Glazing contractors and the hire firms that serve them set large panes and curtain-wall units by crane. Panes arrive lying flat or on edge and must reach the opening upright. A pane that leans on the hook cannot be set safely, and each job brings other pane sizes.

We need a vacuum glass lifter that hangs below the crane hook, with rotation by hand, powered tilt and a powered counterbalancer, running on 12 V DC carried on board. The hire yard resets it for each job with hand tools. It works outdoors in rain and dust, from 0 to 40 °C. One vacuum fault must not drop the pane.

The maker builds lifting equipment. It has cutting, forming, machining, welding and coating shops, and regular suppliers of castings, forgings, mouldings, drives, hydraulics and electronics.

| Need | Target or limit |
|---|---|
| Yearly volume | 40 |
| Payload | 1,270 kg, pane up to 38 mm thick |
| Proof load | 125 % of payload |
| Upright pane at full payload | hangs plumb |
| Smallest pane | 1,500 x 1,750 mm |
| Long panes | gripped over at least 3,400 mm |
| Tilt | 90°, upright to flat, within 60 s |
| Rotation | endless; locks every 20° or closer and at quarter turns, pane 50 mm off centre |
| Total on the hook | 2,200 kg |
| Travel size | 2,500 x 1,800 x 800 mm |
| Depth behind the glass at work | 1,600 mm |
| Crane hook section | up to 50 wide, 55 high |
| One charge | 20 lifts of 10 minutes |
| Power lost | pane held 5 minutes |
| Remote control | 60 m |

---

I measure y from the middle of the lift bar toward the glass, and heights from the rotation axis. The pane weighs 12.5 kN (1,270 x 9.81), or 15.6 kN at proof load. The glass lies at y 223, so the middle of a 38 mm pane is at y 242.

## Decisions

**1. Holding the glass when one circuit fails.** Sixteen pads in two alternating circuits carry 779 N each. Eight larger pads would put 1.56 kN on each spot of glass. The lip is 291 mm across inside, so 54 kPa presses with 0.0665 m² x 54,000 = 3.6 kN. At a friction of 0.5, eight pads hold 8 x 1.8 = 14.4 kN, still above the pane's weight. Each pad hangs on a cross pin in a sprung mount of 8 mm S355MC and gives 6 mm, which spreads the load.

**2. Gripping 3.4 m from a frame that travels in 2.5 m.** The pads sit on a welded frame of S355 tube. Four telescoping arms take eight of them outward. Two arms sharing one tube could reach in only to the hub, 860 mm from the mouth, and would keep 85 mm inside after 775 mm of travel. So each arm has its own full-length rail, 76 x 76 x 4, and the rails lie in pairs. Drawn out, the arm keeps 604 mm from the middle of its side slide pads to that of its tail guide.
- Two pads on an arm give 779 x (0.159 + 0.938) = 855 N m. That puts 1.4 kN on the guide and 3.0 kN on a slide pad. A turning line that pulls down on the tip with 348 N adds 348 x 0.994 = 346 N m. The guide then takes 2.0 kN and a slide pad 3.9 kN, and the arm's 58 MPa below become about 81.
- The arm is 62 x 62 x 5 anodised aluminium, at an estimated 58 MPa beside its slot. It runs on acetal, shimmed to each rail.

**3. Hanging plumb.** Moving the hook forward instead of adding ballast loses. The common centre of the pane and a bare lifter of some 300 kg lies near y 210, so a tall pane would strike the hook. Fixed ballast at full reach breaks the travel depth and tips the empty lifter. I use movable ballast, plus three shackle holes 57 mm apart. The ballast is up to sixteen bought 20 kg weight plates, chosen from a chart. The full payload needs ten plates from the hole nearest the glass, or sixteen from the middle one.

**4. Running the ballast out 728 mm.** A plain lever hinged on the lift bar must be 1,002 mm long. Between y -274 and -1,002 it lifts the plates about 960 mm, and 326 kg then needs 3.1 kJ. A four-bar linkage raises them only about 60 mm, and a 215 mm actuator stroke drives it. The hardest case is folding sixteen plates with no pane: an estimated 5.5 kN against 6.8 kN rated.

**5. Tilting.** The pane's moment about the tilt pins at y 89 is 12.46 kN x 0.153 m = 1,906 N m. Frame and head bring it to about 2,100.
- One actuator would need 10 kN and would run through the battery's place. Two of 6.8 kN stand at the sides.
- Their lever is 0.21 m at both ends of travel and longer between, so they give 2 x 6.8 x 0.21 = 2.86 kN m.
- The stroke is 419 mm. Self-locking screws hold the pane without power.
- At full thrust each 20 mm tilt pin carries 14 kN: half of 14.4 kN hanging, plus 6.8 kN.

**6. Turning and locking.** A plain spindle would leave no room for hoses on the axis. A crossed-roller ring of 210 mm bore does, and a two-passage rotary union there allows endless turning. Twenty slots lock the frame every 18°.
- A pane 50 mm off centre loads the latch with 623 N m, or 2.9 kN at 216 mm radius.
- The latch spring reaches about 24 N when drawn. Through the 26:18 crank the solenoid needs 35 N and has 90 N.

**7. Lift bar.** Two S355 uprights, 102 x 76 x 4, leave the middle free for the battery. The tilt arms slide into their open lower ends and are bolted and dowelled. A 40 kN load pin carries the lift eye and weighs what hangs. From an end hole one shear plane may take it all, at most 19.4 kN at full payload.

**8. Power, cables and hoses.** A lift of ten minutes takes about 2.3 Ah: tilt 0.65, counterweight 0.24, pumps 1.17, the rest electronics and valves. Twenty lifts take 46 Ah of the 80 Ah battery. Cables from above enter the equipment tray through sealed entries in its roof. Hoses and leads cross the tilt axis in slack loops beside the pins. Coiled hoses follow the pads onto the arms.

## Making forty a year
- **Plates:** laser cut, the 35 mm lift eye by plasma, and drilled in jigs. Outlines are free at this volume, so each follows its load.
- **Tubes:** sawn and drilled. The frame is welded first and the ring's seat milled afterwards, because welding would distort it.
- **Pins, latch housing and slide pads:** turned.
- **Clevises and hub plate:** milled aluminium.
- **Pads:** 640 a year repay a simple press mould.
- **Control box:** printed in nylon powder, which needs no mould.
- **Bought:** shackle, load pin, actuators, ring, union, pumps, valves, battery, charger, radio, weight plates.

## Assembly and service
1. Weld and coat the lift bar and pad frame; press in the bushes.
2. Fit tilt arms, tilt actuators, lift eye, shackle and links. Keep the eye upright, as its bolt sleeve is loose until bolted.
3. Fit the equipment tray, gauge panel and battery.
4. Pin on the pads and bolt the ring to the frame; build the hub with latch and union; bolt it to the ring.
5. Pin the head to the tilt arms, then fit side plates, controls and actuator rods.
6. Measure each rail, shim its slide pads and insert the arm.
7. Fit the counterbalancer, then leak-test and proof-load.

Pads come off by a clip and a pin, weight bars by a detent pin. Hand tools are enough for the hire yard's reset: arms and pads need only their pins pulled, the shackle two 38 mm spanners. The battery comes out behind its guard, with the boom run out.

## Check against the brief

| Target | Verdict |
|---|---|
| 40 a year | Met: only the pads need a mould. |
| 1,270 kg; proof load | To be tested. With pad mounts 5 mm thick I estimate first local yield at 14.6 kN, under the 15.6 kN proof load. So they are 8 mm thick, in S355MC to take the tight bend: in bending that gives 14.6 x (8/5)² = 37 kN. Inspect the mounts afterwards. |
| Plumb at full payload | To be tested; the chart gives it with ten plates or more, but rests on estimated masses. |
| Smallest pane | Met: pads cover 1,331 x 1,563 mm of the 1,500 x 1,750. |
| Long panes | Met: 2 x (959 + 775) + 303 = 3,771 mm, over 3,400. |
| Tilt | Met: 90° in 42 s at 10 mm/s, within 60 s. |
| Rotation | Met: endless, 18° steps (limit 20°), five to a quarter turn. The off-centre pane's 2.9 kN, at most 12 mm from the latch housing, bends the 20 mm pin with under 45 MPa. |
| Hook load | Met: 416 kg specified with four plates, 245 kg more plates and the pane make 1,931 kg. My sum of the pieces is nearer 465 kg, which gives 1,980, under 2,200. |
| Travel size | Met: 2,230 x 1,564 x 725 mm, inside 2,500 x 1,800 x 800. |
| Depth at work | Met: 1,440 mm from the glass to the weight plates' rim, of 1,600. |
| Crane hook | Met for a rounded section: 58 wide at the bow, 64 high, for a hook of 50 x 55. |
| One charge | Met by calculation with a new battery: at 14 A and 0 °C, AGM gives about 80 x 0.85 x 0.85 = 58 Ah, against 46. Worn to 80 %, it gives just 46, so a cold capacity test must set when to replace it. |
| Five minutes without power | To be tested. Each tank holds only 0.37 l, so a circuit may leak only a few hundredths of a litre a minute. |
| One vacuum fault | Not met yet, and to be tested. The grip margin is 1.15 on dry glass, less on wet. The mounts stay below first local yield: 1.56 kN each against 37 / 16 = 2.3. A drawn-out arm sees at most twice its 58 MPa, or about 140 with the turning line; 6061-T6 yields at 240. Until the pane stands in its opening, straps from the pad frame must hold its full weight under every edge that turning brings lowest; their anchors have to be worked out, and they slow the rigging. |
| Remote control | Not shown yet: the receiver is rated for 76 m, but steel uprights, shelf and head plate screen it. Measure the range at 60 m all round; if it falls short, the receiver needs an outside aerial. |
| Rain and dust, 0 to 40 °C | To be tested. The equipment tray has 15 mm gaps beside its floor, so the main board first needs a protective coating, which isn't specified yet. |

Trade-offs, the first and last with a guard:
- An off-centre pane binds the latch until someone eases the frame by hand. Once free it can pull round with 623 N m, so before the latch is drawn two people must hold lines tied through the holes at the tips of opposite drawn-out arms, 1.79 m from the axis: 623 / 1.79 = 348 N, or 174 N each, square to the arm. That halving holds only while the arms stand upright. Lines from the ground cannot pull the falling tip up, so as the arms near level the one on the rising tip takes all 348 N, and both people must hold it. Two lines, 10 mm thick and 10 m long, must come with the lifter; the model lacks them so far.
- The frame meets the lift bar a few degrees beyond upright, so there is no back tilt.
- With only four plates aboard, a full payload leans about 7° from the middle hole. The crew must follow the chart, and first lift the pane only just clear. A level sensor on the main board, which rides on the lift bar, sounds the buzzer when the loaded bar leans 2°. If the glass side hangs low, the controller also stops any tilt toward upright until the counterweight has levelled the bar.

## A pane that can still slip

The model that follows has no straps yet, and that holds up its release.

design.py (build123d, millimetres) builds the pieces and their assembly, and ends with product, the parts list, where each made piece names the folder of its shop programs. Its other words: bodies: what moves as one, the first standing still; joins: how the copies of a body hold; joints: a tree, each at 0 in the pose drawn; stops: copies that meet at the end of a range; loops: pins that close a linkage; springs: their two ends; cables: drawn only; order: each copy with the way it comes from, and how far; show: about six seconds of the product at work; stands: false if it is held, hung or bolted down; mounted: what a wall, door or bench holds; carries: the load of its use; yearly: how many are made in a year; spec: the ratings, loads, sizes and flows of such a product; drives: what moves each axis; tools: tool points with their payload. Part 1 of 4:

FILE: design.py
"""Sixteen-pad vacuum lifter for glass: manual rotation, powered tilt, powered counterbalancer, 12 V DC.

Places are (x, y, h): y runs from the middle of the lift bar toward the glass, h is the height above the rotation axis.
"""
import math
from collections import namedtuple
from contextlib import contextmanager

from build123d import *


HUB = 1043  # the rotation axis above the tips of the lower arms

PAYLOAD = 1270  # kg

EDGE_BREAK = 0.3  # on cut edges that hands meet: plates take it on the mill, long tubes and folded panels from a file at the bench

# Lift bar
UPRIGHT_X, UPRIGHT_W, UPRIGHT_D, UPRIGHT_WALL = 205, 76, 102, 4
BAR_BOTTOM, BAR_TOP = 186, 1026
BAR_IN, BAR_OUT, BAR_BACK = UPRIGHT_X - UPRIGHT_W / 2, UPRIGHT_X + UPRIGHT_W / 2, UPRIGHT_D / 2
PLATE = 12  # head plates, side plates, hub plate and the boom's cross plates
HEAD_LOW, HEAD_LEG, REAR_LOW = 932, 783, 637
SHACKLE_H, SHACKLE_PITCH = 1069, 57
SHACKLE_BOLT, SHACKLE_GAP, SHACKLE_BOW, SHACKLE_INSIDE = 25.4, 36.6, 22, (58, 84)  # 7/8 inch bolt-type bow shackle, RR-C-271 and EN 13889
EYE_T, EYE_HOLE, LOAD_PIN_H, LOAD_PIN_D, SAFETY_BOLT_H = 35, 26, 1000, 25, 958
BOLT_SLEEVE, BOLT_SLEEVE_HOLE = (25, UPRIGHT_D, 17), 30  # the safety bolt clamps the head plates on this tube, faced to their gap as welded, and leaves the eye free
KEEPER_X, KEEPER_SIZE, KEEPER_SCREWS = 14, (20, 46, 6), [(10, -14), (10, 14)]  # it lies against the flat of the load pin's head
SHELF_H, SHELF_T, SHELF_D, TIE_Y = 699, 6, 143, 43
BATTERY_W, BATTERY_LID, BATTERY_D, BATTERY_H = 264, 300, 168, 215
FOAM, FOAM_FITTED, POST_FUSE_L, POST_FUSE_TURN = 5, 3.5, 30, 24
GUARD_Y = BAR_BACK - BATTERY_D - FOAM_FITTED
GUARD_H, GUARD_SIZE, GUARD_BOLTS = 795, (300, 186), (282, 162)
RECEIVER_AT, FUSE_AT, TIE_CLAMP, BUS = (-20, 640), (124, 645), (-72, 250), 6
LINE_Y, LINE_SIZE, LINE_FOOT, LINE_SCREWS = -44, (64, 44, 49), 5, [(-40, -14), (40, 14)]  # the line contactor, under the shelf
FOLD_SWITCH, FOLD_SWITCH_L = (-30, 535), 84  # y, h: 2 inside the edge of the folded lower link

# Equipment tray and gauge panel
SHEET, TRAY_LOW, TRAY_TOP, TRAY_HALF, TRAY_FRONT = 3, 310, 597, 152, -60
ROOF_HALF = BAR_IN - 1  # the roof reaches from upright to upright
TRAY_SCREWS = [(x, h) for x in (-UPRIGHT_X, UPRIGHT_X) for h in (345, 452, 560)]
THIN, PANEL_HALF, PANEL_FACET = 2, 130, 30
PANEL_SCREW_X, PANEL_SCREW_H, FLOOR_SCREW_X, FLOOR_SCREW_Y = 80, 581, 65, -46
GAUGE_X, GAUGE_H, GAUGE_BARREL, LAMP_H, LAMP_D = 33, 380, 50, (412, 346), 16
CHARGER_H, CHARGER_SIZE, CHARGER_SCREWS = 505, (184, 88, 45), (160, 64)
FILTER_X, PORT_Y, TANK_HOSE_Y, STROBE_Y, STROBE_SCREWS = 114, 22, -10, -12, 60
PUMP_AT, VALVE_AT, CONTACTOR_AT = (FILTER_X, 440), (FILTER_X, GAUGE_H), (33, 360)
PUMP_SCREWS, VALVE_SCREWS, CONTACTOR_SCREWS = [(0, 20), (0, 120)], [(-20, 0), (20, 0)], [(0, -25), (0, 25)]
ROOF_HOLE, FLOOR_HOLE, GROMMET, SMALL_GROMMET, LEAD_GROMMET = (55, -30), (-72, -10), 30, 24, 10
HEAVY, MEDIUM, LEAD = 7, 5, 3.5  # battery and motor cables; lighter power cables; control leads
ENTRY_D, ENTRY_R = 32, 9.5  # a sealed entry on each side of the roof
ENTRIES = {  # for each cable through the roof: its entry's side, the angle of its seal and its diameter
    "tilt supply": (1, 0, HEAVY), "board supply": (1, 60, LEAD), "radio": (1, 120, LEAD), "line contactor": (1, 180, LEAD), "right tilt": (1, 240, HEAVY), "boom supply": (1, 300, MEDIUM),
    "boom": (-1, 0, HEAVY), "load pin": (-1, 90, LEAD), "minus": (-1, 180, HEAVY), "left tilt": (-1, 270, HEAVY)}
BOARD_T, BOARD_H, BOARD_SIZE, BOARD_SCREWS, STANDOFF = 1.6, 512, (160, 144), (148, 132), 10
BOARD_PROPS = [(0, 48), (0, -48), (-54, -8), (54, -8)]  # more standoffs, where plugs are pushed in
BOARD_PLUGS = {  # middle of each socket on the main board
    "supply": (-50, 62), "radio": (-22, 62), "load pin": (0, 62), "fold switch": (22, 62), "backup": (42, 62), "line contactor": (58, 62),
    "left pump": (-70, 38), "left valve": (-70, 8), "left sensor": (-70, -22), "right pump": (70, 38), "right valve": (70, 8), "right sensor": (70, -22),
    "latch": (-56, -62), "control": (-32, -62), "tilt": (-8, -62), "counterweight": (12, -62), "lamps": (32, -62), "strobe": (52, -62)}
BACKUP_Y, BACKUP_SCREWS = -32, [(-22, 0), (22, 0)]  # 9 V holder under the tray's roof

# Tilt joint and its actuators
TILT_Y, TILT_RANGE = 89, 90
ARM_X = BAR_IN + UPRIGHT_WALL  # the tilt arms lie against the inner walls of the uprights
ARM_ROWS, ARM_TIE_HOLE = (204, 319), (4, 146)
ARM_BOLTS = [(y, h) for y in (-25, 25) for h in ARM_ROWS]
ARM_T, ARM_DOWEL, ARM_DOWELS = 20, 12, [(0, h) for h in ARM_ROWS]
PIVOT, PIVOT_FIT, BUSH_OD, BUSH_FLANGE, END_PLAY = 20, 0.04, 23, 1.5, 0.5
PIN_HEAD, PIN_FLATS, PIN_STEP = (32, 6), 27, 16  # link and knee pins: the stepped end is clamped in the far wall of its tube
PIN_FLANGE, PIN_LOCK = 42, 15.5  # a tilt pin's flange, and the radius of the screw that locks it to its block
BLOCK_X, BLOCK_W, BLOCK_D, BLOCK_H = ARM_X + ARM_T + BUSH_FLANGE + END_PLAY, 25, 50, (-150, 167)
BLOCK_DOWEL, BLOCK_DOWELS, DOWEL_L = 8, (-96, 85), 24
DOWEL_SLOT_L, DOWEL_SLOT_W = 10, BLOCK_DOWEL + 0.02  # a block's upper dowel places it; the lower one lies in a slot of the hub plate, and only sets its angle
BLOCK_SCREWS, SIDE_BOLTS = (-132, -60, 60, 110), (-104, 143)
SIDE_X = BLOCK_X + BLOCK_W
ACTUATOR_PIN, EYE_W, EYE_R, ROD_D, TUBE_D, MOTOR_D, MOTOR_Y = 12, 30, 14, 28, 63, 66, -68
GEAR_CASE, GEAR_CASE_Z, MOTOR_Z, GLAND_Y = (76, 152), (22, 129), 235, -90
CLEVIS_W, CLEVIS_PIN, CLEVIS_BASE, CLEVIS_LONG, CLEVIS_SCREWS = 60, 48, 14, 58, (6, 42)
TILT_TOP, TILT_ROD, TILT_TUBE = (-BAR_BACK - PLATE - CLEVIS_PIN, 947), (-123, -207), 697
EAR_X = SIDE_X + PLATE - CLEVIS_W
ACTUATOR_X = EAR_X + CLEVIS_W / 2
EAR_BOLTS = [(-80, -194), (-24, -167), (32, -141)]
HANDLE_AT, HANDLE_D = (-133, -336), 32

# Tilt head
HUB_Y, HUB_BOSS, HUB_SPIGOT, HUB_OPENING = 115, 2, 6, 200
RING_Y = HUB_Y + PLATE + HUB_BOSS
RING_BORE, RING_OD, RING_B, RING_TRACK, RING_INNER_BOLTS, RING_OUTER_BOLTS = 210, 380, 40, 297, 240, 350
KEY_HOLE, KEY_HOLE_ANGLE = 20, 27  # a key reaches each screw of the outer ring as the frame is turned
TIE_MOUNTS = [(s * 137, h) for s in (-1, 1) for h in (-110, 143)]
STOPS, STOP_R, LATCH_ANGLE = 20, 216, 27  # the frame locks every 18 degrees
LATCH_X, LATCH_H = STOP_R * math.sin(math.radians(LATCH_ANGLE)), STOP_R * math.cos(math.radians(LATCH_ANGLE))
LATCH_D, LATCH_STEM, LATCH_BITE, LATCH_STROKE, LATCH_SPRING, LATCH_HOUSING, LATCH_SCREWS = 20, 12, 10, 12, 24, 48, 36
LATCH_SPIGOT, LATCH_SEAT = 25, 8.5  # the housing's spigot in the hub plate, and the floor under its spring
CRANK_T, CRANK_OUT, CRANK_IN, CRANK_Y, CRANK_PIN = 4, 26, 18, 94, 4
CRANK_X, SOLENOID_Y, SOLENOID_X = LATCH_X - CRANK_OUT, CRANK_Y - CRANK_IN, -20
SOLENOID_SCREWS, POST_SCREWS = [(x, y) for x in (-65, -15) for y in (-29, 29)], (-27, -14)
BRIDGE_SCREWS, BRIDGE_T, UNION_D, UNION_SCREWS, UNION_SPLIT, UNION_PORT_Y = 127, 12, 46, 14, 146, 135
UNION_OUTLETS, UNION_OUTLET_Y, FRAME_BAR_SCREWS, BUFFER = (30, 46), 157, 182, 15
DESK_Y, DESK_H, DESK_HOLES = -50, (-312, -102), [(-37, -114), (89, -114)]
BOX_AT, BOX_SIZE, BOX_WALL, BOX_LID_SCREWS, BOX_SCREWS = (46, -245), (174, 122, 52), 3, (158, 106), (120, 84)
DISPLAY_AT, DISPLAY_SIZE, BUTTONS, BUTTON_D = (-25, 23), (50, 36), [(57, 24), (-4, -36), (27, -36), (58, -36)], 19
KEYBOARD_SIZE, KEYBOARD_SCREWS, KEYBOARD_Z, BOX_GLANDS = (110, 66), (98, 54), 10, [(-24, 40), (36, 40)]
GASKET_PATH, GASKET_R, GASKET_W, GASKET_T, GASKET_GROOVE = (160, 110), 22, 4, 3, 2  # it runs inside the lid's screws
KEYBOARD_PLUGS = {"bus": (10, 22), "stop": (36, 18), "display": (-26, -24), "buttons": (26, 0)}
STOP_AT, STOP_SCREWS, STOP_CABLE_X = (48, -139), [(-24, -24), (24, 24)], 140
HOLDER_SIZE, HOLDER_SCREWS, DESK_HOLDER = (66, 190), (40, 86), (-92, -215)
TRANSMITTER, TRANSMITTER_Z = (58, 182, 30), 6  # stowed, it lies on the heads of the holder's screws
TANK_D, TANK_Y, TANK_H = 70, 27, -292
TANK_X, TANK_CAP, STRAP_X, STRAP_SCREW, STRAP_T = (4, 124), 6, 50, 47, 2

# Pad frame
FRAME_Y, RAIL, RAIL_WALL, CROSS, CROSS_WALL, CAP_T = 159, 76, 4, 64, 3, 3
INNER_RAIL = 307
OUTER_RAIL, RAIL_END, RAIL_FRONT = INNER_RAIL + RAIL, 860, FRAME_Y - RAIL / 2
INNER_CROSS, OUTER_CROSS, CROSS_END, VENT_X = 298, 630, 606, 490
RAIL_START, WELL = OUTER_CROSS - CROSS / 2, INNER_RAIL - RAIL / 2
EXTENSION, EXTENSION_WALL, EXTENSION_TIP, EXTENSION_TRAVEL, EXTENSION_PADS = 62, 5, HUB, 775, (180, 959)
TURN_LINE_H = 1015  # a line tied through the arm here holds an off-centre pane while it turns
# An arm runs clear of its rail's bore, on four slide pads in the mouth and on a guide at its tail.
# Rails are EN 10219 tube with the inner bead removed, straightened to 1 over their length after welding.
SLIDE_H, SLIDE_HOLE = 822, 24
SIDE_SLIDE_H, SLIDE_D, SLIDE_T, SLIDE_GRIP = 796, 35, 1.75, 0.1  # the pads in the side walls stand back from the lock pin
SHIM_BORE, SHIM_T = 25, 1  # DIN 988; from none to 2 under each slide pad, to leave the arm 0.25 to 0.35 a side in the rail as measured
GUIDE, GUIDE_T, GUIDE_R, GUIDE_LANE, GUIDE_RAMP = 66, 15, 6, 37, 3  # its corners pass the tightest rail; its lanes, flush with the arm, clear slide pads, seam and screw tips
GUIDE_SPIGOT, GUIDE_SPIGOT_L, GUIDE_LEAD = EXTENSION - 2 * EXTENSION_WALL - 0.6, 22, 1
GUIDE_PIN, GUIDE_PIN_L, GUIDE_PIN_Z = 5, 60, 10
LOCK_PIN_H, LOCK_PIN_D = 832, 12
RAIL_PIN_HOLE, ARM_PIN_HOLE = 12.1, 13  # the pin's ball catches behind the rail; the arm may sag by its play and still take the pin
ARM_STOP_H, ARM_STOP, ARM_SLOT = 230, 10, 16  # a screw in the rail's back runs in a slot of the arm
INDEX_T, INDEX_SEAT, INDEX_PILOT = 15, 3.5, RING_OD + 0.1  # the outer ring's seat is milled after welding
INDEX_Y = RING_Y + RING_B - INDEX_SEAT
INDEX_HOLES = [(s * 238, h) for s in (-1, 1) for h in (-89, 0, 89)] + [(s * 70, k * 238) for s in (-1, 1) for k in (-1, 1)]
HOSE, HOSE_SLOT_X, HOSE_SLOT, HOSE_HOLE_X, HOSE_HOLE_Y, HOSE_CLAMP_X = 8, 150, (50, 22), 113, 170, 235
MANIFOLD_H, MANIFOLD_SIZE, MANIFOLD_SCREWS = 546, (50, 31, 70), [(-8, 0), (8, -27)]
CIRCUITS = {"red": (-11, -22, 13), "green": (11, -10, -13)}  # in a manifold: the inlet's x, the depth, the cross bore's z
PORT = 9.73  # G1/8, ISO 228
ELBOW_UP, ELBOW_OUT, FITTING_L, COUPLER_L = 14, 22, 18, 46

# Pads
PAD_X, PAD_LIP, PAD_BODY, PAD_RIM, PAD_PLATE_Y = (178, 514), 303, 230, 180, 211
PAD_PLATE_D, PAD_PLATE_T, PAD_FACE, PAD_REACH = 222, 8, 12, 25  # face and lip lie this far beyond the plate's back
PAD_SCREWS, PAD_PORT, SCREEN_D, PAD_PIN, PAD_FLOAT = (108, 100), 66, 24, 10, 6
CHANNEL_W, CHANNEL_DEEP, CHANNEL_RINGS, CHANNEL_RAYS = 3, 1.5, (28, PAD_PORT, 94, 119), 12  # they join the port to the lip while the glass lies on the face
MOUNT_T, MOUNT_GAP, MOUNT_EAR, MOUNT_RELIEF, PAD_SPRING, PAD_PIN_HOLE = 8, 66, 60, 12, 28, PAD_PIN + 0.3
SPIGOT_NECK, SPIGOT_H, SPIGOT_GRIP = 16, 5, 0.8  # the rubber runs through the plate into a spigot that grips the spring's end coil

# Counterbalancer, folded: (y, h)
LOWER_PIVOT, UPPER_PIVOT, LOWER_KNEE, UPPER_KNEE, WEIGHT_AT = (0, 357), (0, 642), (-264, 1058), (-288, 1139), (-274, 475)
LINK_T, LINK_R, LINK_LEAN = 15, 38, 22.7
LINK_ELBOW, LINK_CROOK = 535, 512  # outside and inside of the upper link's bend; the outside stands back, clear of the crown plate beyond the full stroke
LINK_X = BAR_OUT + END_PLAY + BUSH_FLANGE
BOOM_X, BOOM_W, BOOM_D, BOOM_FRONT, BOOM_H = LINK_X + LINK_T + BUSH_FLANGE + END_PLAY, 60, 90, -318, (431, 1162)
BOOM_OUT, BOOM_WALL = BOOM_X + BOOM_W, 5
YOKE_SPAN, YOKE_SCREWS, YOKE_PIN = (395, 545), (420, 472, 524), 413
YOKE_T = 20
CROWN_H, CROWN_SCREWS, WAIST_H, WAIST_SCREWS, BOOM_SCREW_X = (1014, 1066, 1165), (1044, 1118), 566, (530, 602), (277, 307)
GRIP_AT, GRIP_SCREWS, BOOM_ROD, BOOM_TUBE = (188, 531), 118, (BOOM_FRONT + CLEVIS_PIN, 556), 440
SHAFT_D, SHAFT_FIT, SHAFT_END, SHAFT_PIN_X = 25, 0.1, 782, 298
SLEEVE_D, SLEEVE_END, SLEEVE_LEAD, SLEEVE_FIT = 50, 762, 3, 0.3  # the sleeve of an Olympic bar, IWF
WEIGHT_D, WEIGHT_T, WEIGHT_BORE, WEIGHT_KG, WEIGHTS = 430, 38, 51, 20.4, 2
WEIGHTS_FULL = 8  # to each bar: the lifter is supplied with sixteen plates, and the rigger slides on as many as PLUMB_LOADS asks for the pane
PLUMB_LOADS = {  # plates on both bars: the heaviest pane in kg, to 38 thick, that hangs plumb from the shackle hole next to the glass, the middle hole and the far hole
    4: (650, 380, 220), 6: (880, 550, 350), 8: (1110, 720, 480), 10: (PAYLOAD, 890, 610),
    12: (PAYLOAD, 1060, 740), 14: (PAYLOAD, 1230, 870), 16: (PAYLOAD, PAYLOAD, 990)}
CATCH_X, CATCH_D, CATCH_PROUD = 719, 12, 8  # a plate going on rides over the catch; to take one off, a thumb presses the catch down
CATCH_STROKE, CATCH_FOOT, CATCH_FLOOR, SLEEVE_PIN, SLEEVE_PIN_L = 9, -5.5, -21.5, 5, 40  # foot and floor above the bar's axis
BOOM_REACH = -1002

PIN_DRAW = 0.5  # a stepped pin ends this far short of the tube's face, so that its washer clamps the wall
PIN_LENGTHS = {"Tilt pin": SIDE_X - ARM_X + END_PLAY, "Link pin": LINK_X + LINK_T + END_PLAY - BAR_IN - PIN_DRAW, "Knee pin": BOOM_OUT - LINK_X + END_PLAY - PIN_DRAW}
PIN_STEPS = {"Link pin": UPRIGHT_WALL - PIN_DRAW, "Knee pin": BOOM_WALL - PIN_DRAW}
PITCH = {3: 0.5, 4: 0.7, 5: 0.8, 6: 1, 8: 1.25, 10: 1.5, 12: 1.75, 16: 2, PORT: 0.907}
CLINCH = {4: (5.4, 7.9), 5: (6.4, 8.7)}  # hole and body of a self-clinching nut
CLEAR = {3: 3.4, 4: 4.5, 5: 5.5, 6: 6.6, 8: 9, 10: 11, 12: 13, 16: 17}
X, Y, Z = Vector(1, 0, 0), Vector(0, 1, 0), Vector(0, 0, 1)
SIDES = (-1, 1)
UP, DOWN = (Align.CENTER, Align.CENTER, Align.MIN), (Align.CENTER, Align.CENTER, Align.MAX)


# ---------------------------------------------------------------- features that many pieces share

Bore = namedtuple("Bore", "at along d depth kind pitch", defaults=("drill", None))  # kind: drill, ream, tap or blind tap


def grid(pitches, at=(0, 0)):
    return [(at[0] + i * pitches[0] / 2, at[1] + j * pitches[1] / 2) for i in SIDES for j in SIDES]


def circle(d, count, start=0):
    return [(d / 2 * math.cos(a), d / 2 * math.sin(a)) for a in (math.radians(start + k * 360 / count) for k in range(count))]


def down(points, d, top, kind="drill", depth=None):
    """Holes from the top face of a plate."""
    return [Bore((x, y, top), (0, 0, -1), d, depth or top, kind) for x, y in points]


def tap_drill(bore):
    """Diameter and depth of the hole that a tap follows."""
    pitch = bore.pitch or PITCH[bore.d]
    return round(bore.d - pitch + 0.001, 1), bore.depth + (3 * pitch if bore.kind == "blind tap" else 0)


def drill(bores):
    for bore in bores:
        with Locations(Plane(bore.at, z_dir=bore.along)):
            Cylinder(bore.d / 2, bore.depth, align=UP, mode=Mode.SUBTRACT)
            if bore.kind == "blind tap":
                d, depth = tap_drill(bore)
                Cylinder(d / 2, depth, align=UP, mode=Mode.SUBTRACT)


def belt(*circles):
    """The outline that wraps these (x, y, radius) anticlockwise; a negative radius is a hollow corner."""
    spans = []
    for (x0, y0, r0), (x1, y1, r1) in zip(circles, circles[1:] + circles[:1]):
        a = math.atan2(y1 - y0, x1 - x0) - math.asin((r1 - r0) / math.hypot(x1 - x0, y1 - y0))
        way, out = Vector(math.cos(a), math.sin(a)), Vector(math.sin(a), -math.cos(a))
        spans.append((Vector(x0, y0) + out * r0, Vector(x1, y1) + out * r1, way))
    with BuildSketch(mode=Mode.PRIVATE) as sketch:
        with BuildLine():
            for (start, end, way), following in zip(spans, spans[1:] + spans[:1]):
                Line(start, end)
                if (following[0] - end).length > 1e-6:
                    TangentArc(end, following[0], tangent=way)
        make_face()
    return sketch.sketch


def outline(*corners):
    """The polygon through these (x, y, corner radius), anticlockwise."""
    circles = []
    for before, (x, y, r), after in zip(corners[-1:] + corners[:-1], corners, corners[1:] + corners[:1]):
        a, b = (Vector(*before[:2]) - Vector(x, y)).normalized(), (Vector(*after[:2]) - Vector(x, y)).normalized()
        centre = Vector(x, y) + (a + b).normalized() * (r / math.sin(math.radians(a.get_angle(b)) / 2))
        circles.append((centre.X, centre.Y, math.copysign(r, b.cross(a).Z)))
    return belt(*circles)


def symmetric(*corners):
    """An outline from its right half, given from the bottom up."""
    return outline(*corners, *[(-x, y, r) for x, y, r in corners[::-1]])


def plate(sketch, t, bores=()):
    with BuildPart() as part:
        extrude(sketch, amount=t, dir=Z)
        drill(bores)
    return part.part


def box_tube(w, d, wall, length, bores=(), open_ends=()):
    """open_ends: 0 for the lower end and -1 for the upper, where neither weld nor plug covers the edges."""
    with BuildPart() as part:
        with BuildSketch():
            RectangleRounded(w, d, 2 * wall)
            RectangleRounded(w - 2 * wall, d - 2 * wall, wall, mode=Mode.SUBTRACT)
        extrude(amount=length)
        for end in open_ends:
            chamfer(part.edges().group_by(Axis.Z)[end], EDGE_BREAK)
        drill(bores)
    return part.part


def round_bar(d, length, bore=0, bores=()):
    with BuildPart() as part:
        with BuildSketch():
            Circle(d / 2)
            if bore:
                Circle(bore / 2, mode=Mode.SUBTRACT)
        extrude(amount=length)
        drill(bores)
    return part.part


def turned(profile, bores=()):
    """A round piece from its (radius, z) outline."""
    with BuildPart() as part:
        with BuildSketch(Plane.XZ):
            Polygon(*profile, align=None)
        revolve(axis=Axis.Z)
        drill(bores)
    return part.part


def flange(face, edge, out, width, t, sketch, angle=90, radius=None):
    """Folds a flange up from the edge of a sheet. The sketch's y runs up the flange; gives the flange's underside."""
    out, radius = Vector(*out), radius or t
    start = Plane(face.from_local_coords(edge), x_dir=face.x_dir * out.Y - face.y_dir * out.X, z_dir=face.z_dir)
    axis = Axis(start.origin + start.z_dir * (t + radius), start.x_dir)
    section = Face(Wire.make_polygon([start.from_local_coords((u * width / 2, 0, w)) for u, w in ((-1, 0), (1, 0), (1, t), (-1, t))]))
    revolve(section, axis, angle)
    normal = start.z_dir.rotate(Axis((0, 0, 0), start.x_dir), angle)
    end = Plane(axis.position - normal * (t + radius), x_dir=start.x_dir, z_dir=normal)
    extrude(end * sketch, amount=t, dir=normal)
    return end


def filed(folded, t):
    """A folded sheet with its outline broken on both faces."""
    def crosses(edge):
        return edge.geom_type == GeomType.LINE and abs(edge.length - t) < 1e-4

    with BuildPart() as part:
        add(folded)
        holes = [edge for face in part.faces() for wire in face.inner_wires() for edge in wire.edges()]
        rim = [edge for face in part.faces() if any(map(crosses, face.edges())) for edge in face.edges()]
        chamfer([edge for edge in rim if not crosses(edge) and not any(map(edge.is_same, holes))], EDGE_BREAK)
    return part.part


def tab(width, length, r=3):
    return symmetric((width / 2, 0, 0), (width / 2, length, r))


def hexagon(flats, z0, z1):
    extrude(Plane.XY.offset(z0) * Face(Wire.make_polygon(circle(flats / math.cos(math.pi / 6), 6))), amount=z1 - z0, dir=Z)


def stud(at, along, d, length, mode=Mode.ADD):
    with Locations(Plane(at, z_dir=along)):
        Cylinder(d / 2, length, align=UP, mode=mode)


def case(w, h, t, r, at=(0, 0, 0), mode=Mode.ADD):
    """A box with round upright corners, standing on at."""
    extrude(Pos(at) * symmetric((w / 2, -h / 2, r), (w / 2, h / 2, r)), amount=t, dir=Z, mode=mode)


def feet(points, d, depth=8):
    """Tapped holes in the underside of a bought unit."""
    return [Bore((x, y, 0), (0, 0, 1), d, depth, "blind tap") for x, y in points]


# ---------------------------------------------------------------- lift bar

def across(y, z, d, width, kind="drill"):
    """A hole along x through a bar or both walls of a tube."""
    return Bore((width / 2, y, z), (-1, 0, 0), d, width, kind)


def pin_seat(y, z, width, wall, s):
    """The holes of a stepped pin that comes from side s, in both walls of a tube."""
    return [Bore((s * width / 2, y, z), (-s, 0, 0), d, depth, "ream") for d, depth in ((PIN_STEP, width), (PIVOT, wall))]


UPRIGHT_L = BAR_TOP - BAR_BOTTOM
SWITCH_BORES = [  # for the fold switch
    Bore((UPRIGHT_W / 2, FOLD_SWITCH[0], FOLD_SWITCH[1] - BAR_BOTTOM), (-1, 0, 0), 12, UPRIGHT_WALL, "tap", 1),
    Bore((-UPRIGHT_W / 2, FOLD_SWITCH[0], FOLD_SWITCH[1] - BAR_BOTTOM), (1, 0, 0), 12.5, UPRIGHT_WALL)]


def upright_bores(s):
    return [
        *[bore for y, h in (LOWER_PIVOT, UPPER_PIVOT) for bore in pin_seat(y, h - BAR_BOTTOM, UPRIGHT_W, UPRIGHT_WALL, s)],
        *[across(y, h - BAR_BOTTOM, CLEAR[12], UPRIGHT_W) for y, h in ARM_BOLTS],
        *[Bore((-s * UPRIGHT_W / 2, y, h - BAR_BOTTOM), (s, 0, 0), ARM_DOWEL, UPRIGHT_WALL, "ream") for y, h in ARM_DOWELS],
        *[Bore((0, BAR_BACK, h - BAR_BOTTOM), (0, -1, 0), 4, UPRIGHT_WALL, "tap") for x, h in TRAY_SCREWS if x > 0],
        *SWITCH_BORES * (s > 0)]


def make_left_upright():
    return box_tube(UPRIGHT_W, UPRIGHT_D, UPRIGHT_WALL, UPRIGHT_L, upright_bores(-1), open_ends=[0])


def make_right_upright():
    return box_tube(UPRIGHT_W, UPRIGHT_D, UPRIGHT_WALL, UPRIGHT_L, upright_bores(1), open_ends=[0])


HEAD_EDGE = BAR_OUT - 12  # leaves the uprights a land for the weld
EYE_PIN_BORES = down([(0, LOAD_PIN_H - BAR_TOP)], LOAD_PIN_D, PLATE, "ream") + down([(0, SAFETY_BOLT_H - BAR_TOP)], CLEAR[16], PLATE)
FRONT_PLATE_BORES = [
    *EYE_PIN_BORES, *down([(s * ACTUATOR_X, TILT_TOP[1] + y - BAR_TOP) for s in SIDES for y in CLEVIS_SCREWS], 10, PLATE, "tap"),
    *down([(KEEPER_X + x, LOAD_PIN_H + y - BAR_TOP) for x, y in KEEPER_SCREWS], 5, PLATE, "tap")]
RECEIVER_SCREWS, FUSE_SCREWS = [(-80, 15), (80, 15)], [(-10, 18), (10, 18)]
PILLAR_HOLES = grid(GUARD_BOLTS, (0, GUARD_H - BAR_TOP))
REAR_PLATE_BORES = [
    *EYE_PIN_BORES, *down(PILLAR_HOLES, CLEAR[8], PLATE),
    *down([(at[0] + x, at[1] + y - BAR_TOP) for at, screws in ((RECEIVER_AT, RECEIVER_SCREWS), (FUSE_AT, FUSE_SCREWS)) for x, y in screws], CLEAR[5], PLATE)]


def make_front_head_plate():
    low, leg = HEAD_LOW - BAR_TOP, HEAD_LEG - BAR_TOP
    return plate(symmetric((BAR_IN, low, 8), (BAR_IN, leg, 6), (HEAD_EDGE, leg, 6), (HEAD_EDGE, 0, 3)), PLATE, FRONT_PLATE_BORES)


def make_rear_head_plate():
    with BuildPart() as part:
        extrude(symmetric((HEAD_EDGE, REAR_LOW - BAR_TOP, 8), (HEAD_EDGE, 0, 3)), amount=PLATE, dir=Z)
        case(230, 160, PLATE, 25, (0, GUARD_H + 10 - BAR_TOP, 0), Mode.SUBTRACT)  # lightening window behind the battery
        drill(REAR_PLATE_BORES)
    return part.part


KEEPER_BORES = down(KEEPER_SCREWS, CLEAR[5], KEEPER_SIZE[2])


def make_keeper():
    w, h, t = KEEPER_SIZE
    return plate(outline((0, -h / 2, 2), (w, -h / 2, 2), (w, h / 2, 2), (0, h / 2, 2)), t, KEEPER_BORES)


SHELF_BORES = down([(x, LINE_Y - y) for x, y in LINE_SCREWS], 5, SHELF_T, "tap")


def make_battery_shelf():
    front, wing, half = BAR_BACK - SHELF_D, -20, BATTERY_W / 2 + 3  # the cables come down beside its narrow part
    return plate(symmetric((half, front, 6), (half, wing, 6), (BAR_IN, wing, 0), (BAR_IN, BAR_BACK, 0)), SHELF_T, SHELF_BORES)


TIE_BORES = down([(TIE_CLAMP[0], TIE_CLAMP[1] - BAR_BOTTOM)], 3, SHELF_T, "tap")


def make_lower_tie():
    return plate(symmetric((100, 52, 40), (BAR_IN, 36, 0), (BAR_IN, 114, 0)), SHELF_T, TIE_BORES)


EYE_HOLES = [(k * SHACKLE_PITCH, 0) for k in (-1, 0, 1)]
EYE_BORES = [
    Bore((BAR_BACK, LOAD_PIN_H - SHACKLE_H, EYE_T / 2), (-1, 0, 0), LOAD_PIN_D, UPRIGHT_D, "ream"),
    Bore((BAR_BACK, SAFETY_BOLT_H - SHACKLE_H, EYE_T / 2), (-1, 0, 0), BOLT_SLEEVE_HOLE, UPRIGHT_D)]  # the sleeved bolt stops the eye at a side lean of 3.4 degrees, and holds it if the load pin fails


def eye_outline():
    stem, low, r = BAR_BACK - 1, HEAD_LOW - SHACKLE_H + 2, 33
    return belt((stem - 4, low + 4, 4), (stem + 8, -r - 9, -8), (SHACKLE_PITCH, 0, r), (-SHACKLE_PITCH, 0, r), (-stem - 8, -r - 9, -8), (4 - stem, low + 4, 4))


def make_lift_eye():
    return plate(eye_outline(), EYE_T, down(EYE_HOLES, EYE_HOLE, EYE_T) + EYE_BORES)


def make_bolt_sleeve():
    return round_bar(*BOLT_SLEEVE)


TILT_ARM_BORES = [
    *down([(TILT_Y, 0)], BUSH_OD, ARM_T, "ream"), *down(ARM_BOLTS, 12, ARM_T, "tap"), *down(ARM_DOWELS, ARM_DOWEL - 0.02, ARM_T, "ream"), *down([ARM_TIE_HOLE], 6, ARM_T)]


def make_tilt_arm():
    half, top = BAR_BACK - 2 * UPRIGHT_WALL - 1, ARM_ROWS[1] + 19
    return plate(belt((TILT_Y, 0, 24), (half + 30, 150, -30), (half - 4, top - 4, 4), (4 - half, top - 4, 4), (30 - half, 172, 30)), ARM_T, TILT_ARM_BORES)


CLEVIS_SLOPE = 20  # the height of the clevis at its far end
CLEVIS_BORES = [across(0, CLEVIS_PIN, ACTUATOR_PIN, CLEVIS_W, "ream"), *down([(0, y) for y in CLEVIS_SCREWS], CLEAR[10], CLEVIS_BASE)]


def clevis_side():
    return belt((-EYE_R, 0, 0), (CLEVIS_LONG, 0, 0), (CLEVIS_LONG, CLEVIS_SLOPE, 0), (0, CLEVIS_PIN, EYE_R))


def make_clevis():
    with BuildPart() as part:
        extrude(Plane.YZ * clevis_side(), amount=CLEVIS_W / 2, both=True)
        with Locations((0, 0, CLEVIS_BASE)):
            Box(EYE_W + 1, 3 * CLEVIS_LONG, 2 * CLEVIS_PIN, align=UP, mode=Mode.SUBTRACT)
        drill(CLEVIS_BORES)
    return part.part


PIN_THREAD = Bore((0, 0, 0), (0, 0, 1), 10, 20, "blind tap")
FLANGE_BORES = down([(PIN_LOCK, 0)], CLEAR[5], PIN_LENGTHS["Tilt pin"] + PIN_HEAD[1], depth=PIN_HEAD[1])


def pivot_pin_profile(name):
    r, end, length, high = (PIVOT - PIVOT_FIT) / 2, (PIN_STEP - PIVOT_FIT) / 2, PIN_LENGTHS[name], PIN_HEAD[1]
    if name in PIN_STEPS:
        head, tip = PIN_HEAD[0] / 2, [(end - 0.5, 0), (end, 0.5), (end, PIN_STEPS[name]), (r - 0.5, PIN_STEPS[name]), (r, PIN_STEPS[name] + 0.5)]
    else:
        head, tip = PIN_FLANGE / 2, [(r - 1, 0), (r, 1)]
    return [(0, 0), *tip, (r, length), (head, length), (head, length + high - 1), (head - 1, length + high), (0, length + high)]


def stepped_pin(name):
    with BuildPart() as part:
        add(turned(pivot_pin_profile(name), [PIN_THREAD]))
        with Locations(*[(s * (PIN_FLATS + PIN_HEAD[0]) / 2, 0, PIN_LENGTHS[name]) for s in SIDES]):
            Box(PIN_HEAD[0], PIN_HEAD[0], PIN_HEAD[1], align=UP, mode=Mode.SUBTRACT)  # flats for a spanner
    return part.part


def make_tilt_pin():
    return turned(pivot_pin_profile("Tilt pin"), [PIN_THREAD, *FLANGE_BORES])


def make_link_pin():
    return stepped_pin("Link pin")


def make_knee_pin():
    return stepped_pin("Knee pin")


def make_battery_guard():
    w, h = GUARD_SIZE
    return plate(symmetric((w / 2, -h / 2, 5), (w / 2, h / 2, 5)), SHEET, down(grid(GUARD_BOLTS), CLEAR[8], SHEET))


PILLAR_D, PILLAR_L = 16, BAR_BACK - GUARD_Y
PILLAR_BORES = [Bore((0, 0, z), (0, 0, way), 8, 16, "blind tap") for z, way in ((0, 1), (PILLAR_L, -1))]


def make_guard_pillar():
    return round_bar(PILLAR_D, PILLAR_L, bores=PILLAR_BORES)


def unit_screws(at, screws):
    """The screws of a left and a right unit on the tray, as (x, h)."""
    return [(s * at[0] + x, at[1] + y) for s in SIDES for x, y in screws]


BOARD_HOLES = grid(BOARD_SCREWS) + BOARD_PROPS
STANDOFFS = [(x, BOARD_H + y) for x, y in BOARD_HOLES]
TRAY_Y = BAR_BACK + SHEET  # its outside; its own z runs forward from there
TRAY_BORES = [
    *down(TRAY_SCREWS, CLEAR[5], SHEET), *down(STANDOFFS, 4.2, SHEET),
    *down(unit_screws(PUMP_AT, PUMP_SCREWS) + unit_screws(VALVE_AT, VALVE_SCREWS) + unit_screws(CONTACTOR_AT, CONTACTOR_SCREWS), CLEAR[5], SHEET),
    *[Bore((s * ROOF_HOLE[0], TRAY_TOP, TRAY_Y - ROOF_HOLE[1]), (0, -1, 0), ENTRY_D, SHEET) for s in SIDES],
    *[Bore((x, TRAY_TOP, TRAY_Y - BACKUP_Y), (0, -1, 0), CLEAR[3], SHEET) for x, y in BACKUP_SCREWS],
    *[Bore((x, TRAY_LOW, TRAY_Y - y), (0, 1, 0), d, SHEET) for x, y, d in [
        (*FLOOR_HOLE, GROMMET), (0, STROBE_Y, 8),
        *[(s * x, y, d) for s in SIDES for x, y, d in (
            (FILTER_X, PORT_Y, LAMP_D + 0.5), (FILTER_X, TANK_HOSE_Y, SMALL_GROMMET), (STROBE_SCREWS / 2, STROBE_Y, CLINCH[4][0]), (FLOOR_SCREW_X, FLOOR_SCREW_Y, CLINCH[5][0]))]]],
    *[Bore((s * PANEL_SCREW_X, PANEL_SCREW_H, TRAY_Y - TRAY_FRONT), (0, 0, -1), CLINCH[5][0], SHEET) for s in SIDES]]


def make_equipment_tray():
    bend, wing, depth = 2 * SHEET, UPRIGHT_X + 12, TRAY_Y - TRAY_FRONT
    low, top = TRAY_LOW + bend, TRAY_TOP - bend
    back = symmetric((TRAY_HALF, low, 0), (TRAY_HALF, low + 14, 3), (wing, low + 14, 6), (wing, top - 14, 6), (ROOF_HALF, top - 14, 3), (ROOF_HALF, top, 0))
    floor = symmetric((TRAY_HALF, 0, 0), (TRAY_HALF, depth - 30, 3), (PANEL_HALF - 4, depth - 10, 3))
    roof = symmetric((ROOF_HALF, 0, 0), (ROOF_HALF, depth - 28, 3), (PANEL_HALF + 8, depth - 2 * bend, 3))
    with BuildPart() as part:
        extrude(back, amount=SHEET, dir=Z)
        flange(Plane.XY, (0, low), (0, -1), 2 * TRAY_HALF, SHEET, floor)
        lid = flange(Plane.XY, (0, top), (0, 1), 2 * ROOF_HALF, SHEET, roof)
        flange(lid, (0, depth - 2 * bend), (0, 1), 2 * PANEL_HALF - 8, SHEET, tab(2 * PANEL_HALF - 8, 19))
        drill(TRAY_BORES)
    return part.part


PANEL_Y = TRAY_FRONT - THIN  # its outside; its own y runs downward and its z to the back
GAUGE_PANEL_BORES = [
    *down([(s * GAUGE_X, -GAUGE_H) for s in SIDES], GAUGE_BARREL + 0.5, THIN), *down([(0, -h) for h in LAMP_H], LAMP_D + 0.3, THIN),
    *down([(s * PANEL_SCREW_X, -PANEL_SCREW_H) for s in SIDES], CLEAR[5], THIN), *down(grid(CHARGER_SCREWS, (0, -CHARGER_H)), CLEAR[4], THIN),
    *[Bore((s * FLOOR_SCREW_X, THIN - TRAY_LOW, FLOOR_SCREW_Y - PANEL_Y), (0, -1, 0), CLEAR[5], THIN) for s in SIDES]]


def make_gauge_panel():
    low, top = -(TRAY_LOW + THIN), -TRAY_TOP
    with BuildPart() as part:
        extrude(symmetric((PANEL_HALF, top, 0), (PANEL_HALF, low - 4, 0), (PANEL_HALF - 8, low - 4, 2), (PANEL_HALF - 8, low, 0)), amount=THIN, dir=Z)
        for s in SIDES:
            flange(Plane.XY, (s * PANEL_HALF, (low - 4 + top) / 2), (s, 0), low - 4 - top, THIN, tab(low - 4 - top, 35), PANEL_FACET)
        flange(Plane.XY, (0, low), (0, 1), 2 * PANEL_HALF - 16, THIN, tab(2 * PANEL_HALF - 16, 21))
        drill(GAUGE_PANEL_BORES)
    return part.part


def make_main_board():
    w, h = BOARD_SIZE
    return plate(symmetric((w / 2, -h / 2, 0), (w / 2, h / 2, 0)), BOARD_T, down(BOARD_HOLES, 3.2, BOARD_T))


# ---------------------------------------------------------------- tilt head

HUB_T = PLATE + HUB_BOSS + HUB_SPIGOT  # its own y runs downward and its z to the back
HUB_BOSS_D, HUB_SPIGOT_D = RING_TRACK - 18, RING_BORE - 0.06  # the boss bears on the inner ring alone
RING_BOLTS = [p for p in circle(RING_INNER_BOLTS, STOPS) if abs(p[1]) > 1]
KEY_HOLE_AT = Vector(RING_OUTER_BOLTS / 2, 0).rotate(Axis.Z, KEY_HOLE_ANGLE)
POST_T = 16
POST_H = LATCH_H - CRANK_T / 2 - 0.25 - POST_T / 2
DOWEL_SLOTS, DOWEL_HOLES = ([(s * (BLOCK_X + BLOCK_W / 2), -h) for s in SIDES] for h in BLOCK_DOWELS)
HUB_BORES = [
    *down(RING_BOLTS, CLEAR[12], PLATE + HUB_BOSS), *down([(s * BRIDGE_SCREWS, 0) for s in SIDES], 6, PLATE + HUB_BOSS, "tap"),
    *down([(s * (BLOCK_X + BLOCK_W / 2), -h) for s in SIDES for h in BLOCK_SCREWS], CLEAR[12], PLATE),
    *down(DOWEL_HOLES, BLOCK_DOWEL, PLATE, "ream"),
    *down([(s * KEY_HOLE_AT.X, KEY_HOLE_AT.Y) for s in SIDES], KEY_HOLE, PLATE), *down([(x, -h) for x, h in TIE_MOUNTS], 4, PLATE, "tap"),
    *down([(LATCH_X, -LATCH_H)], LATCH_SPIGOT, PLATE, "ream"), *down([(LATCH_X + x, y - LATCH_H) for x, y in circle(LATCH_SCREWS, 4, 45)], CLEAR[6], PLATE),
    *down([(SOLENOID_X + x, y - LATCH_H) for x, y in SOLENOID_SCREWS] + [(CRANK_X + x, -POST_H) for x in POST_SCREWS], 5, PLATE, "tap")]


def hub_outline():
    return symmetric((108, -228, 20), (SIDE_X, -152, 10), (SIDE_X, 152, 10), (120, 200, 20))


def make_hub_plate():
    with BuildPart() as part:
        extrude(hub_outline(), amount=PLATE, dir=Z)
        Cylinder(HUB_BOSS_D / 2, PLATE + HUB_BOSS, align=UP)
        Cylinder(HUB_SPIGOT_D / 2, HUB_T, align=UP)
        chamfer(part.edges().group_by(Axis.Z)[-1], 0.4)
        Cylinder(HUB_OPENING / 2, HUB_T, align=UP, mode=Mode.SUBTRACT)
        with BuildSketch():
            with Locations(*DOWEL_SLOTS):
                SlotOverall(DOWEL_SLOT_L, DOWEL_SLOT_W, rotation=90)
        extrude(amount=PLATE, mode=Mode.SUBTRACT)
        drill(HUB_BORES)
    return part.part


BLOCK_Y = HUB_Y - BLOCK_D / 2
BLOCK_DOWEL_BORES = [Bore((0, BLOCK_D / 2, h), (0, -1, 0), BLOCK_DOWEL - 0.02, DOWEL_L - PLATE + 2, "ream") for h in BLOCK_DOWELS]
BLOCK_BORES = [
    *BLOCK_DOWEL_BORES, *[Bore((s * BLOCK_W / 2, TILT_Y - BLOCK_Y, PIN_LOCK), (-s, 0, 0), 5, 8, "blind tap") for s in SIDES],
    across(TILT_Y - BLOCK_Y, 0, PIVOT, BLOCK_W, "ream"), *[across(TILT_Y - BLOCK_Y, h, 16, BLOCK_W, "tap") for h in SIDE_BOLTS],
    *[Bore((0, BLOCK_D / 2, h), (0, -1, 0), 12, 26, "blind tap") for h in BLOCK_SCREWS]]


def make_tilt_block():
    with BuildPart() as part:
        with BuildSketch(Plane.XY.offset(BLOCK_H[0])):
            Rectangle(BLOCK_W, BLOCK_D)
        extrude(amount=BLOCK_H[1] - BLOCK_H[0])
        drill(BLOCK_BORES)
    return part.part


EAR_BORES = down([TILT_ROD], ACTUATOR_PIN, PLATE, "ream") + down(EAR_BOLTS, CLEAR[12], PLATE)
SIDE_PLATE_BORES = EAR_BORES + down([(TILT_Y, h) for h in SIDE_BOLTS], CLEAR[16], PLATE) + down([HANDLE_AT], CLEAR[8], PLATE)


def make_side_plate():
    sketch = belt((*HANDLE_AT, 17), (-62, -298, 20), (TILT_Y, SIDE_BOLTS[0], 24), (70, -71, -8), (82, 58, -20), (TILT_Y, SIDE_BOLTS[1], 24),
                  (191, -93, 250), (-84, -143, -22), (*TILT_ROD, 19), (-95, -252, -24), (-110, -293, -15))
    return plate(sketch, PLATE, SIDE_PLATE_BORES)

def make_ear():
    return plate(belt((*TILT_ROD, 19), (*EAR_BOLTS[0], 20), (*EAR_BOLTS[2], 20)), PLATE, EAR_BORES)


SPACER = (25, SIDE_X - EAR_X - PLATE, 13)


def make_ear_spacer():
    return round_bar(*SPACER)


TANK_SPACER = (16, TANK_Y - TANK_D / 2 - STRAP_T - DESK_Y - SHEET, 6)


def make_tank_spacer():
    return round_bar(*TANK_SPACER)


HANDLE_BORES = [Bore((0, 0, z), (0, 0, way), 8, 20, "blind tap") for z, way in ((0, 1), (2 * SIDE_X, -1))]


def make_handle():
    return round_bar(HANDLE_D, 2 * SIDE_X, bores=HANDLE_BORES)


BRIDGE_W, BRIDGE_END, BRIDGE_R = 25, BRIDGE_SCREWS + 10, 5
BRIDGE_BORES = [Bore((0, BRIDGE_T / 2, s * z), (0, -1, 0), CLEAR[d], BRIDGE_T) for s in SIDES for z, d in ((BRIDGE_SCREWS, 6), (UNION_SCREWS, 5))]


def make_bridge():
    with BuildPart() as part:
        with BuildSketch():
            RectangleRounded(BRIDGE_W, BRIDGE_T, BRIDGE_R)
        extrude(amount=BRIDGE_END, both=True)
        drill(BRIDGE_BORES)
    return part.part


HOUSING_L, HOUSING_SPIGOT = INDEX_Y - HUB_Y - 2, LATCH_SPIGOT - 0.04  # it ends just short of the index plate
HOUSING_BORES = [Bore((x, y, PLATE), (0, 0, 1), 6, 16, "blind tap") for x, y in circle(LATCH_SCREWS, 4, 45)]


def make_latch_housing():
    """Both guides of the latch pin lie in this one piece, whose spigot takes the side load into the hub plate."""
    stem, head, spigot, r = LATCH_STEM / 2, LATCH_D / 2, HOUSING_SPIGOT / 2, LATCH_HOUSING / 2
    outside = [(spigot - 0.5, 0), (spigot, 0.5), (spigot, PLATE), (r - 0.5, PLATE), (r, PLATE + 0.5), (r, HOUSING_L - 1), (r - 1, HOUSING_L)]
    return turned([(stem, 0), *outside, (head + 0.5, HOUSING_L), (head, HOUSING_L - 0.5), (head, LATCH_SEAT), (stem, LATCH_SEAT)], HOUSING_BORES)


LATCH_PIN_Y = CRANK_Y + LATCH_STROKE / 2  # its cross pin, engaged; the latch pin's own z starts at the hub plate's face
FORK_END, FORK_ROOT, FORK_GAP = LATCH_PIN_Y - HUB_Y - 5, -3.5, CRANK_T + 0.5
CLIP_GROOVE = (9, 1.15)  # DIN 6799 9
LATCH_TIP, LATCH_SHOULDER = INDEX_Y + LATCH_BITE - HUB_Y, LATCH_SEAT + LATCH_SPRING
LATCH_PIN_BORES = [Bore((0, LATCH_STEM / 2, LATCH_PIN_Y - HUB_Y), (0, -1, 0), CRANK_PIN - 0.02, LATCH_STEM, "ream")]


def latch_pin_profile():
    stem, head, (groove, wide) = LATCH_STEM / 2 - 0.04, LATCH_D / 2 - 0.04, CLIP_GROOVE
    return [(0, FORK_END), (stem - 0.5, FORK_END), (stem, FORK_END + 0.5), (stem, -wide), (groove / 2, -wide), (groove / 2, 0), (stem, 0),
            (stem, LATCH_SHOULDER), (head, LATCH_SHOULDER), (head, LATCH_TIP - 1.5), (head - 1.5, LATCH_TIP), (0, LATCH_TIP)]


def make_latch_pin():
    with BuildPart() as part:
        add(turned(latch_pin_profile()))
        with Locations((0, 0, FORK_ROOT)):
            Box(LATCH_D, FORK_GAP, LATCH_D, align=DOWN, mode=Mode.SUBTRACT)  # fork for the crank
        drill(LATCH_PIN_BORES)
    return part.part


CRANK_SWING = math.degrees(math.atan(LATCH_STROKE / 2 / CRANK_OUT))  # to each side of its middle
CRANK_BORES = down([(0, 0)], 6, CRANK_T, "ream")


def make_latch_crank():
    with BuildPart() as part:
        extrude(belt((0, -CRANK_IN - 1, 6.5), (10.5, -10.5, -4), (CRANK_OUT + 1, 0, 6.5), (0, 0, 7.5)), amount=CRANK_T, dir=Z)
        with BuildSketch():
            for angle, arm in ((0, CRANK_OUT), (-90, CRANK_IN)):
                with PolarLocations(arm + 0.4, 1, angle):
                    SlotCenterToCenter(2, CRANK_PIN + 0.25)
        extrude(amount=CRANK_T, mode=Mode.SUBTRACT)
        drill(CRANK_BORES)
    return part.part


POST_X, POST_DEEP = (-34, 8), 30  # about the crank's pivot
POST_Y = HUB_Y - POST_DEEP / 2
POST_BORES = [Bore((0, CRANK_Y - POST_Y, POST_T / 2), (0, 0, -1), 5, POST_T, "tap"), *[Bore((x, POST_DEEP / 2, 0), (0, -1, 0), CLEAR[5], POST_DEEP) for x in POST_SCREWS]]


def make_crank_post():
    with BuildPart() as part:
        with BuildSketch(Plane.YZ.offset(POST_X[0])):
            Rectangle(POST_DEEP, POST_T)
        extrude(amount=POST_X[1] - POST_X[0])
        drill(POST_BORES)
    return part.part


LATCH_COIL = dict(wire=1.2, outer=17, active_coils=5, free_length=38, fitted_length=LATCH_SPRING)
PAD_COIL = dict(wire=2, outer=PAD_SPRING, active_coils=2.5, free_length=30, fitted_length=PAD_PLATE_Y - FRAME_Y - CROSS / 2)


def make_latch_spring():
    return round_bar(LATCH_COIL["outer"], LATCH_COIL["fitted_length"], LATCH_COIL["outer"] - 2 * LATCH_COIL["wire"])


DESK_BORES = [  # its own y runs downward and its z to the back
    *down([(x, -h) for x, h in grid(HOLDER_SCREWS, DESK_HOLDER) + grid(BOX_SCREWS, BOX_AT)], CLINCH[4][0], SHEET),
    *down([(s * STRAP_X, -TANK_H - STRAP_SCREW) for s in SIDES], CLINCH[5][0], SHEET),
    *down([(STOP_AT[0] + x, -STOP_AT[1] - y) for x, y in STOP_SCREWS], CLEAR[4], SHEET),
    *down([(BOX_AT[0] + x, -BOX_AT[1] - y) for x, y in BOX_GLANDS], 20, SHEET), *down([(STOP_CABLE_X, -STOP_AT[1])], LEAD_GROMMET, SHEET),
    *down([(x, -h) for x, h in DESK_HOLES], CLEAR[4], SHEET),
    *[Bore((s * EAR_X, -h, y - DESK_Y), (-s, 0, 0), CLEAR[12], SHEET) for s in SIDES for y, h in EAR_BOLTS[1:]]]


def folded_control_panel():
    half, high, middle = EAR_X - 2 * SHEET, DESK_H[1] - DESK_H[0], -sum(DESK_H) / 2
    cheek = [(-high / 2, 0, 0), (high / 2, 0, 0), (high / 2, 20, 4), (high / 2 - 18, 96, 12), (high / 2 - 60, 96, 12), (-high / 2 + 90, 20, 20), (-high / 2, 20, 4)]
    with BuildPart() as part:
        case(2 * half, high, SHEET, 0, (0, middle, 0))
        for s in SIDES:
            flange(Plane.XY, (s * half, middle), (s, 0), high, SHEET, outline(*[(s * u, v, r) for u, v, r in cheek[::s]]))
        drill(DESK_BORES)
    return part.part


def make_control_panel():
    return filed(folded_control_panel(), SHEET)


def make_transmitter_holder():
    half, long, deep = HOLDER_SIZE[0] / 2 - 2 * THIN, HOLDER_SIZE[1] / 2, TRANSMITTER_Z + TRANSMITTER[2] + 0.5 - 3 * THIN
    with BuildPart() as part:
        extrude(symmetric((half - 5, 2 * THIN - long, 0), (half - 5, 10 - long, 2), (half, 10 - long, 0), (half, long, 0)), amount=THIN, dir=Z)
        for s in SIDES:
            flange(Plane.XY, (s * half, 5), (s, 0), 2 * long - 10, THIN, tab(2 * long - 10, 22, 12))
        floor = flange(Plane.XY, (0, 2 * THIN - long), (0, -1), 2 * half - 10, THIN, tab(2 * half - 10, deep, 0))
        flange(floor, (0, deep), (0, 1), 2 * half - 10, THIN, tab(2 * half - 10, 12, 6))  # the lip that keeps the transmitter in
        drill(down(grid(HOLDER_SCREWS), CLEAR[4], THIN))
    return part.part


STOP_CABLE_Z = 26


def gasket_band(width):
    with BuildSketch(mode=Mode.PRIVATE) as band:
        for by, mode in ((width, Mode.ADD), (-width, Mode.SUBTRACT)):
            RectangleRounded(GASKET_PATH[0] + by, GASKET_PATH[1] + by, GASKET_R + by / 2, mode=mode)
    return band.sketch


def make_control_box():
    w, h, t = BOX_SIZE
    with BuildPart() as part:
        case(w, h, t, 6)
        case(w - 2 * BOX_WALL, h - 2 * BOX_WALL, t, 3, (0, 0, BOX_WALL), Mode.SUBTRACT)
        case(w, h, 6, 6, (0, 0, t - 6))  # the rim
        case(GASKET_PATH[0] - 8, GASKET_PATH[1] - 8, 6, GASKET_R - 4, (0, 0, t - 6), Mode.SUBTRACT)
        for x, y in grid(BOX_LID_SCREWS):
            case(13, 13, t, 3, (x, y, 0))
        extrude(Pos(0, 0, t) * gasket_band(GASKET_W + 1), amount=GASKET_GROOVE, dir=-Z, mode=Mode.SUBTRACT)
        for x, y in grid(KEYBOARD_SCREWS):
            stud((x, y, 0), Z, 7, KEYBOARD_Z)
        drill(down(grid(BOX_LID_SCREWS), 5, t, depth=10) + down(grid(KEYBOARD_SCREWS), 2.2, KEYBOARD_Z, depth=8.6))
        drill(down(grid(BOX_SCREWS), CLEAR[4], BOX_WALL) + down(BOX_GLANDS, 12.3, BOX_WALL))
        nut = (STRAP_X - BOX_AT[0], TANK_H + STRAP_SCREW - BOX_AT[1], 0)  # a pocket for the nut of the tank's strap
        stud(nut, Z, 14, BOX_WALL + 2)
        stud(nut, Z, 10, BOX_WALL, Mode.SUBTRACT)
    return part.part


def make_control_lid():
    with BuildPart() as part:
        case(BOX_SIZE[0] - 4, BOX_SIZE[1] - 4, SHEET, 5)
        case(*DISPLAY_SIZE, SHEET, 2, (*DISPLAY_AT, 0), Mode.SUBTRACT)
        drill(down(BUTTONS, BUTTON_D + 0.3, SHEET) + down(grid(BOX_LID_SCREWS), CLEAR[4], SHEET))
    return part.part


def make_control_board():
    w, h = KEYBOARD_SIZE
    return plate(symmetric((w / 2, -h / 2, 0), (w / 2, h / 2, 0)), BOARD_T, down(grid(KEYBOARD_SCREWS), 3.2, BOARD_T))


TANK_L, TANK_WALL, TANK_CAP_D = TANK_X[1] - TANK_X[0] - 2 * TANK_CAP, 2, TANK_D - 2
TANK_PORT_BORES = down([(0, 0)], PORT, TANK_CAP, "tap")


def make_tank_shell():
    return round_bar(TANK_D, TANK_L, TANK_D - 2 * TANK_WALL)


def make_tank_end():
    return round_bar(TANK_CAP_D, TANK_CAP)


def make_tank_port_end():
    return round_bar(TANK_CAP_D, TANK_CAP, bores=TANK_PORT_BORES)


# ---------------------------------------------------------------- pad frame

def in_front(x, z, d, depth, wall, kind="drill"):
    """A hole in the wall of a tube that faces the operator."""
    return Bore((x, -depth / 2, z), (0, 1, 0), d, wall, kind)


RAIL_L = RAIL_START + RAIL_END
SLIDE_BORES = [Bore(way * -RAIL / 2 + Z * (RAIL_START + h), way, SLIDE_HOLE, RAIL_WALL, "ream") for way, h in ((X, SIDE_SLIDE_H), (-X, SIDE_SLIDE_H), (Y, SLIDE_H), (-Y, SLIDE_H))]
RAIL_BORES = [
    across(0, RAIL_START + LOCK_PIN_H, RAIL_PIN_HOLE, RAIL), *SLIDE_BORES,
    Bore((0, RAIL / 2, RAIL_START + ARM_STOP_H), (0, -1, 0), ARM_STOP, RAIL_WALL, "tap"),
    *[in_front(x, RAIL_START - MANIFOLD_H + z, 4, RAIL, RAIL_WALL, "tap") for x, z in MANIFOLD_SCREWS]]


def make_rail():
    with BuildPart() as part:
        add(box_tube(RAIL, RAIL, RAIL_WALL, RAIL_L, RAIL_BORES, open_ends=[0, -1]))
        with Locations(*[Plane(bore.at, z_dir=bore.along) for bore in SLIDE_BORES]):
            Cone(SLIDE_HOLE / 2 + EDGE_BREAK, SLIDE_HOLE / 2 - EDGE_BREAK, 2 * EDGE_BREAK, align=UP, mode=Mode.SUBTRACT)
    return part.part


SLIDE_SPIGOT, SLIDE_LEAD, SLIDE_BEVEL = SLIDE_HOLE + SLIDE_GRIP, 0.5, 1


def make_slide_pad():
    """Its spigot is pressed into the rail's wall from inside, and the arm shuts it in."""
    spigot, r, lead = SLIDE_SPIGOT / 2, SLIDE_D / 2, SLIDE_LEAD
    return turned([(0, -RAIL_WALL), (spigot - lead, -RAIL_WALL), (spigot, lead - RAIL_WALL), (spigot, 0), (r, 0), (r, SLIDE_T - SLIDE_BEVEL), (r - SLIDE_BEVEL, SLIDE_T), (0, SLIDE_T)])


PLUG_T, ARM_START = 3, RAIL_START - 8 - GUIDE_T  # pushed in, an arm's guide stays clear of the weld at its rail's end
EXTENSION_L = ARM_START + EXTENSION_TIP - PLUG_T
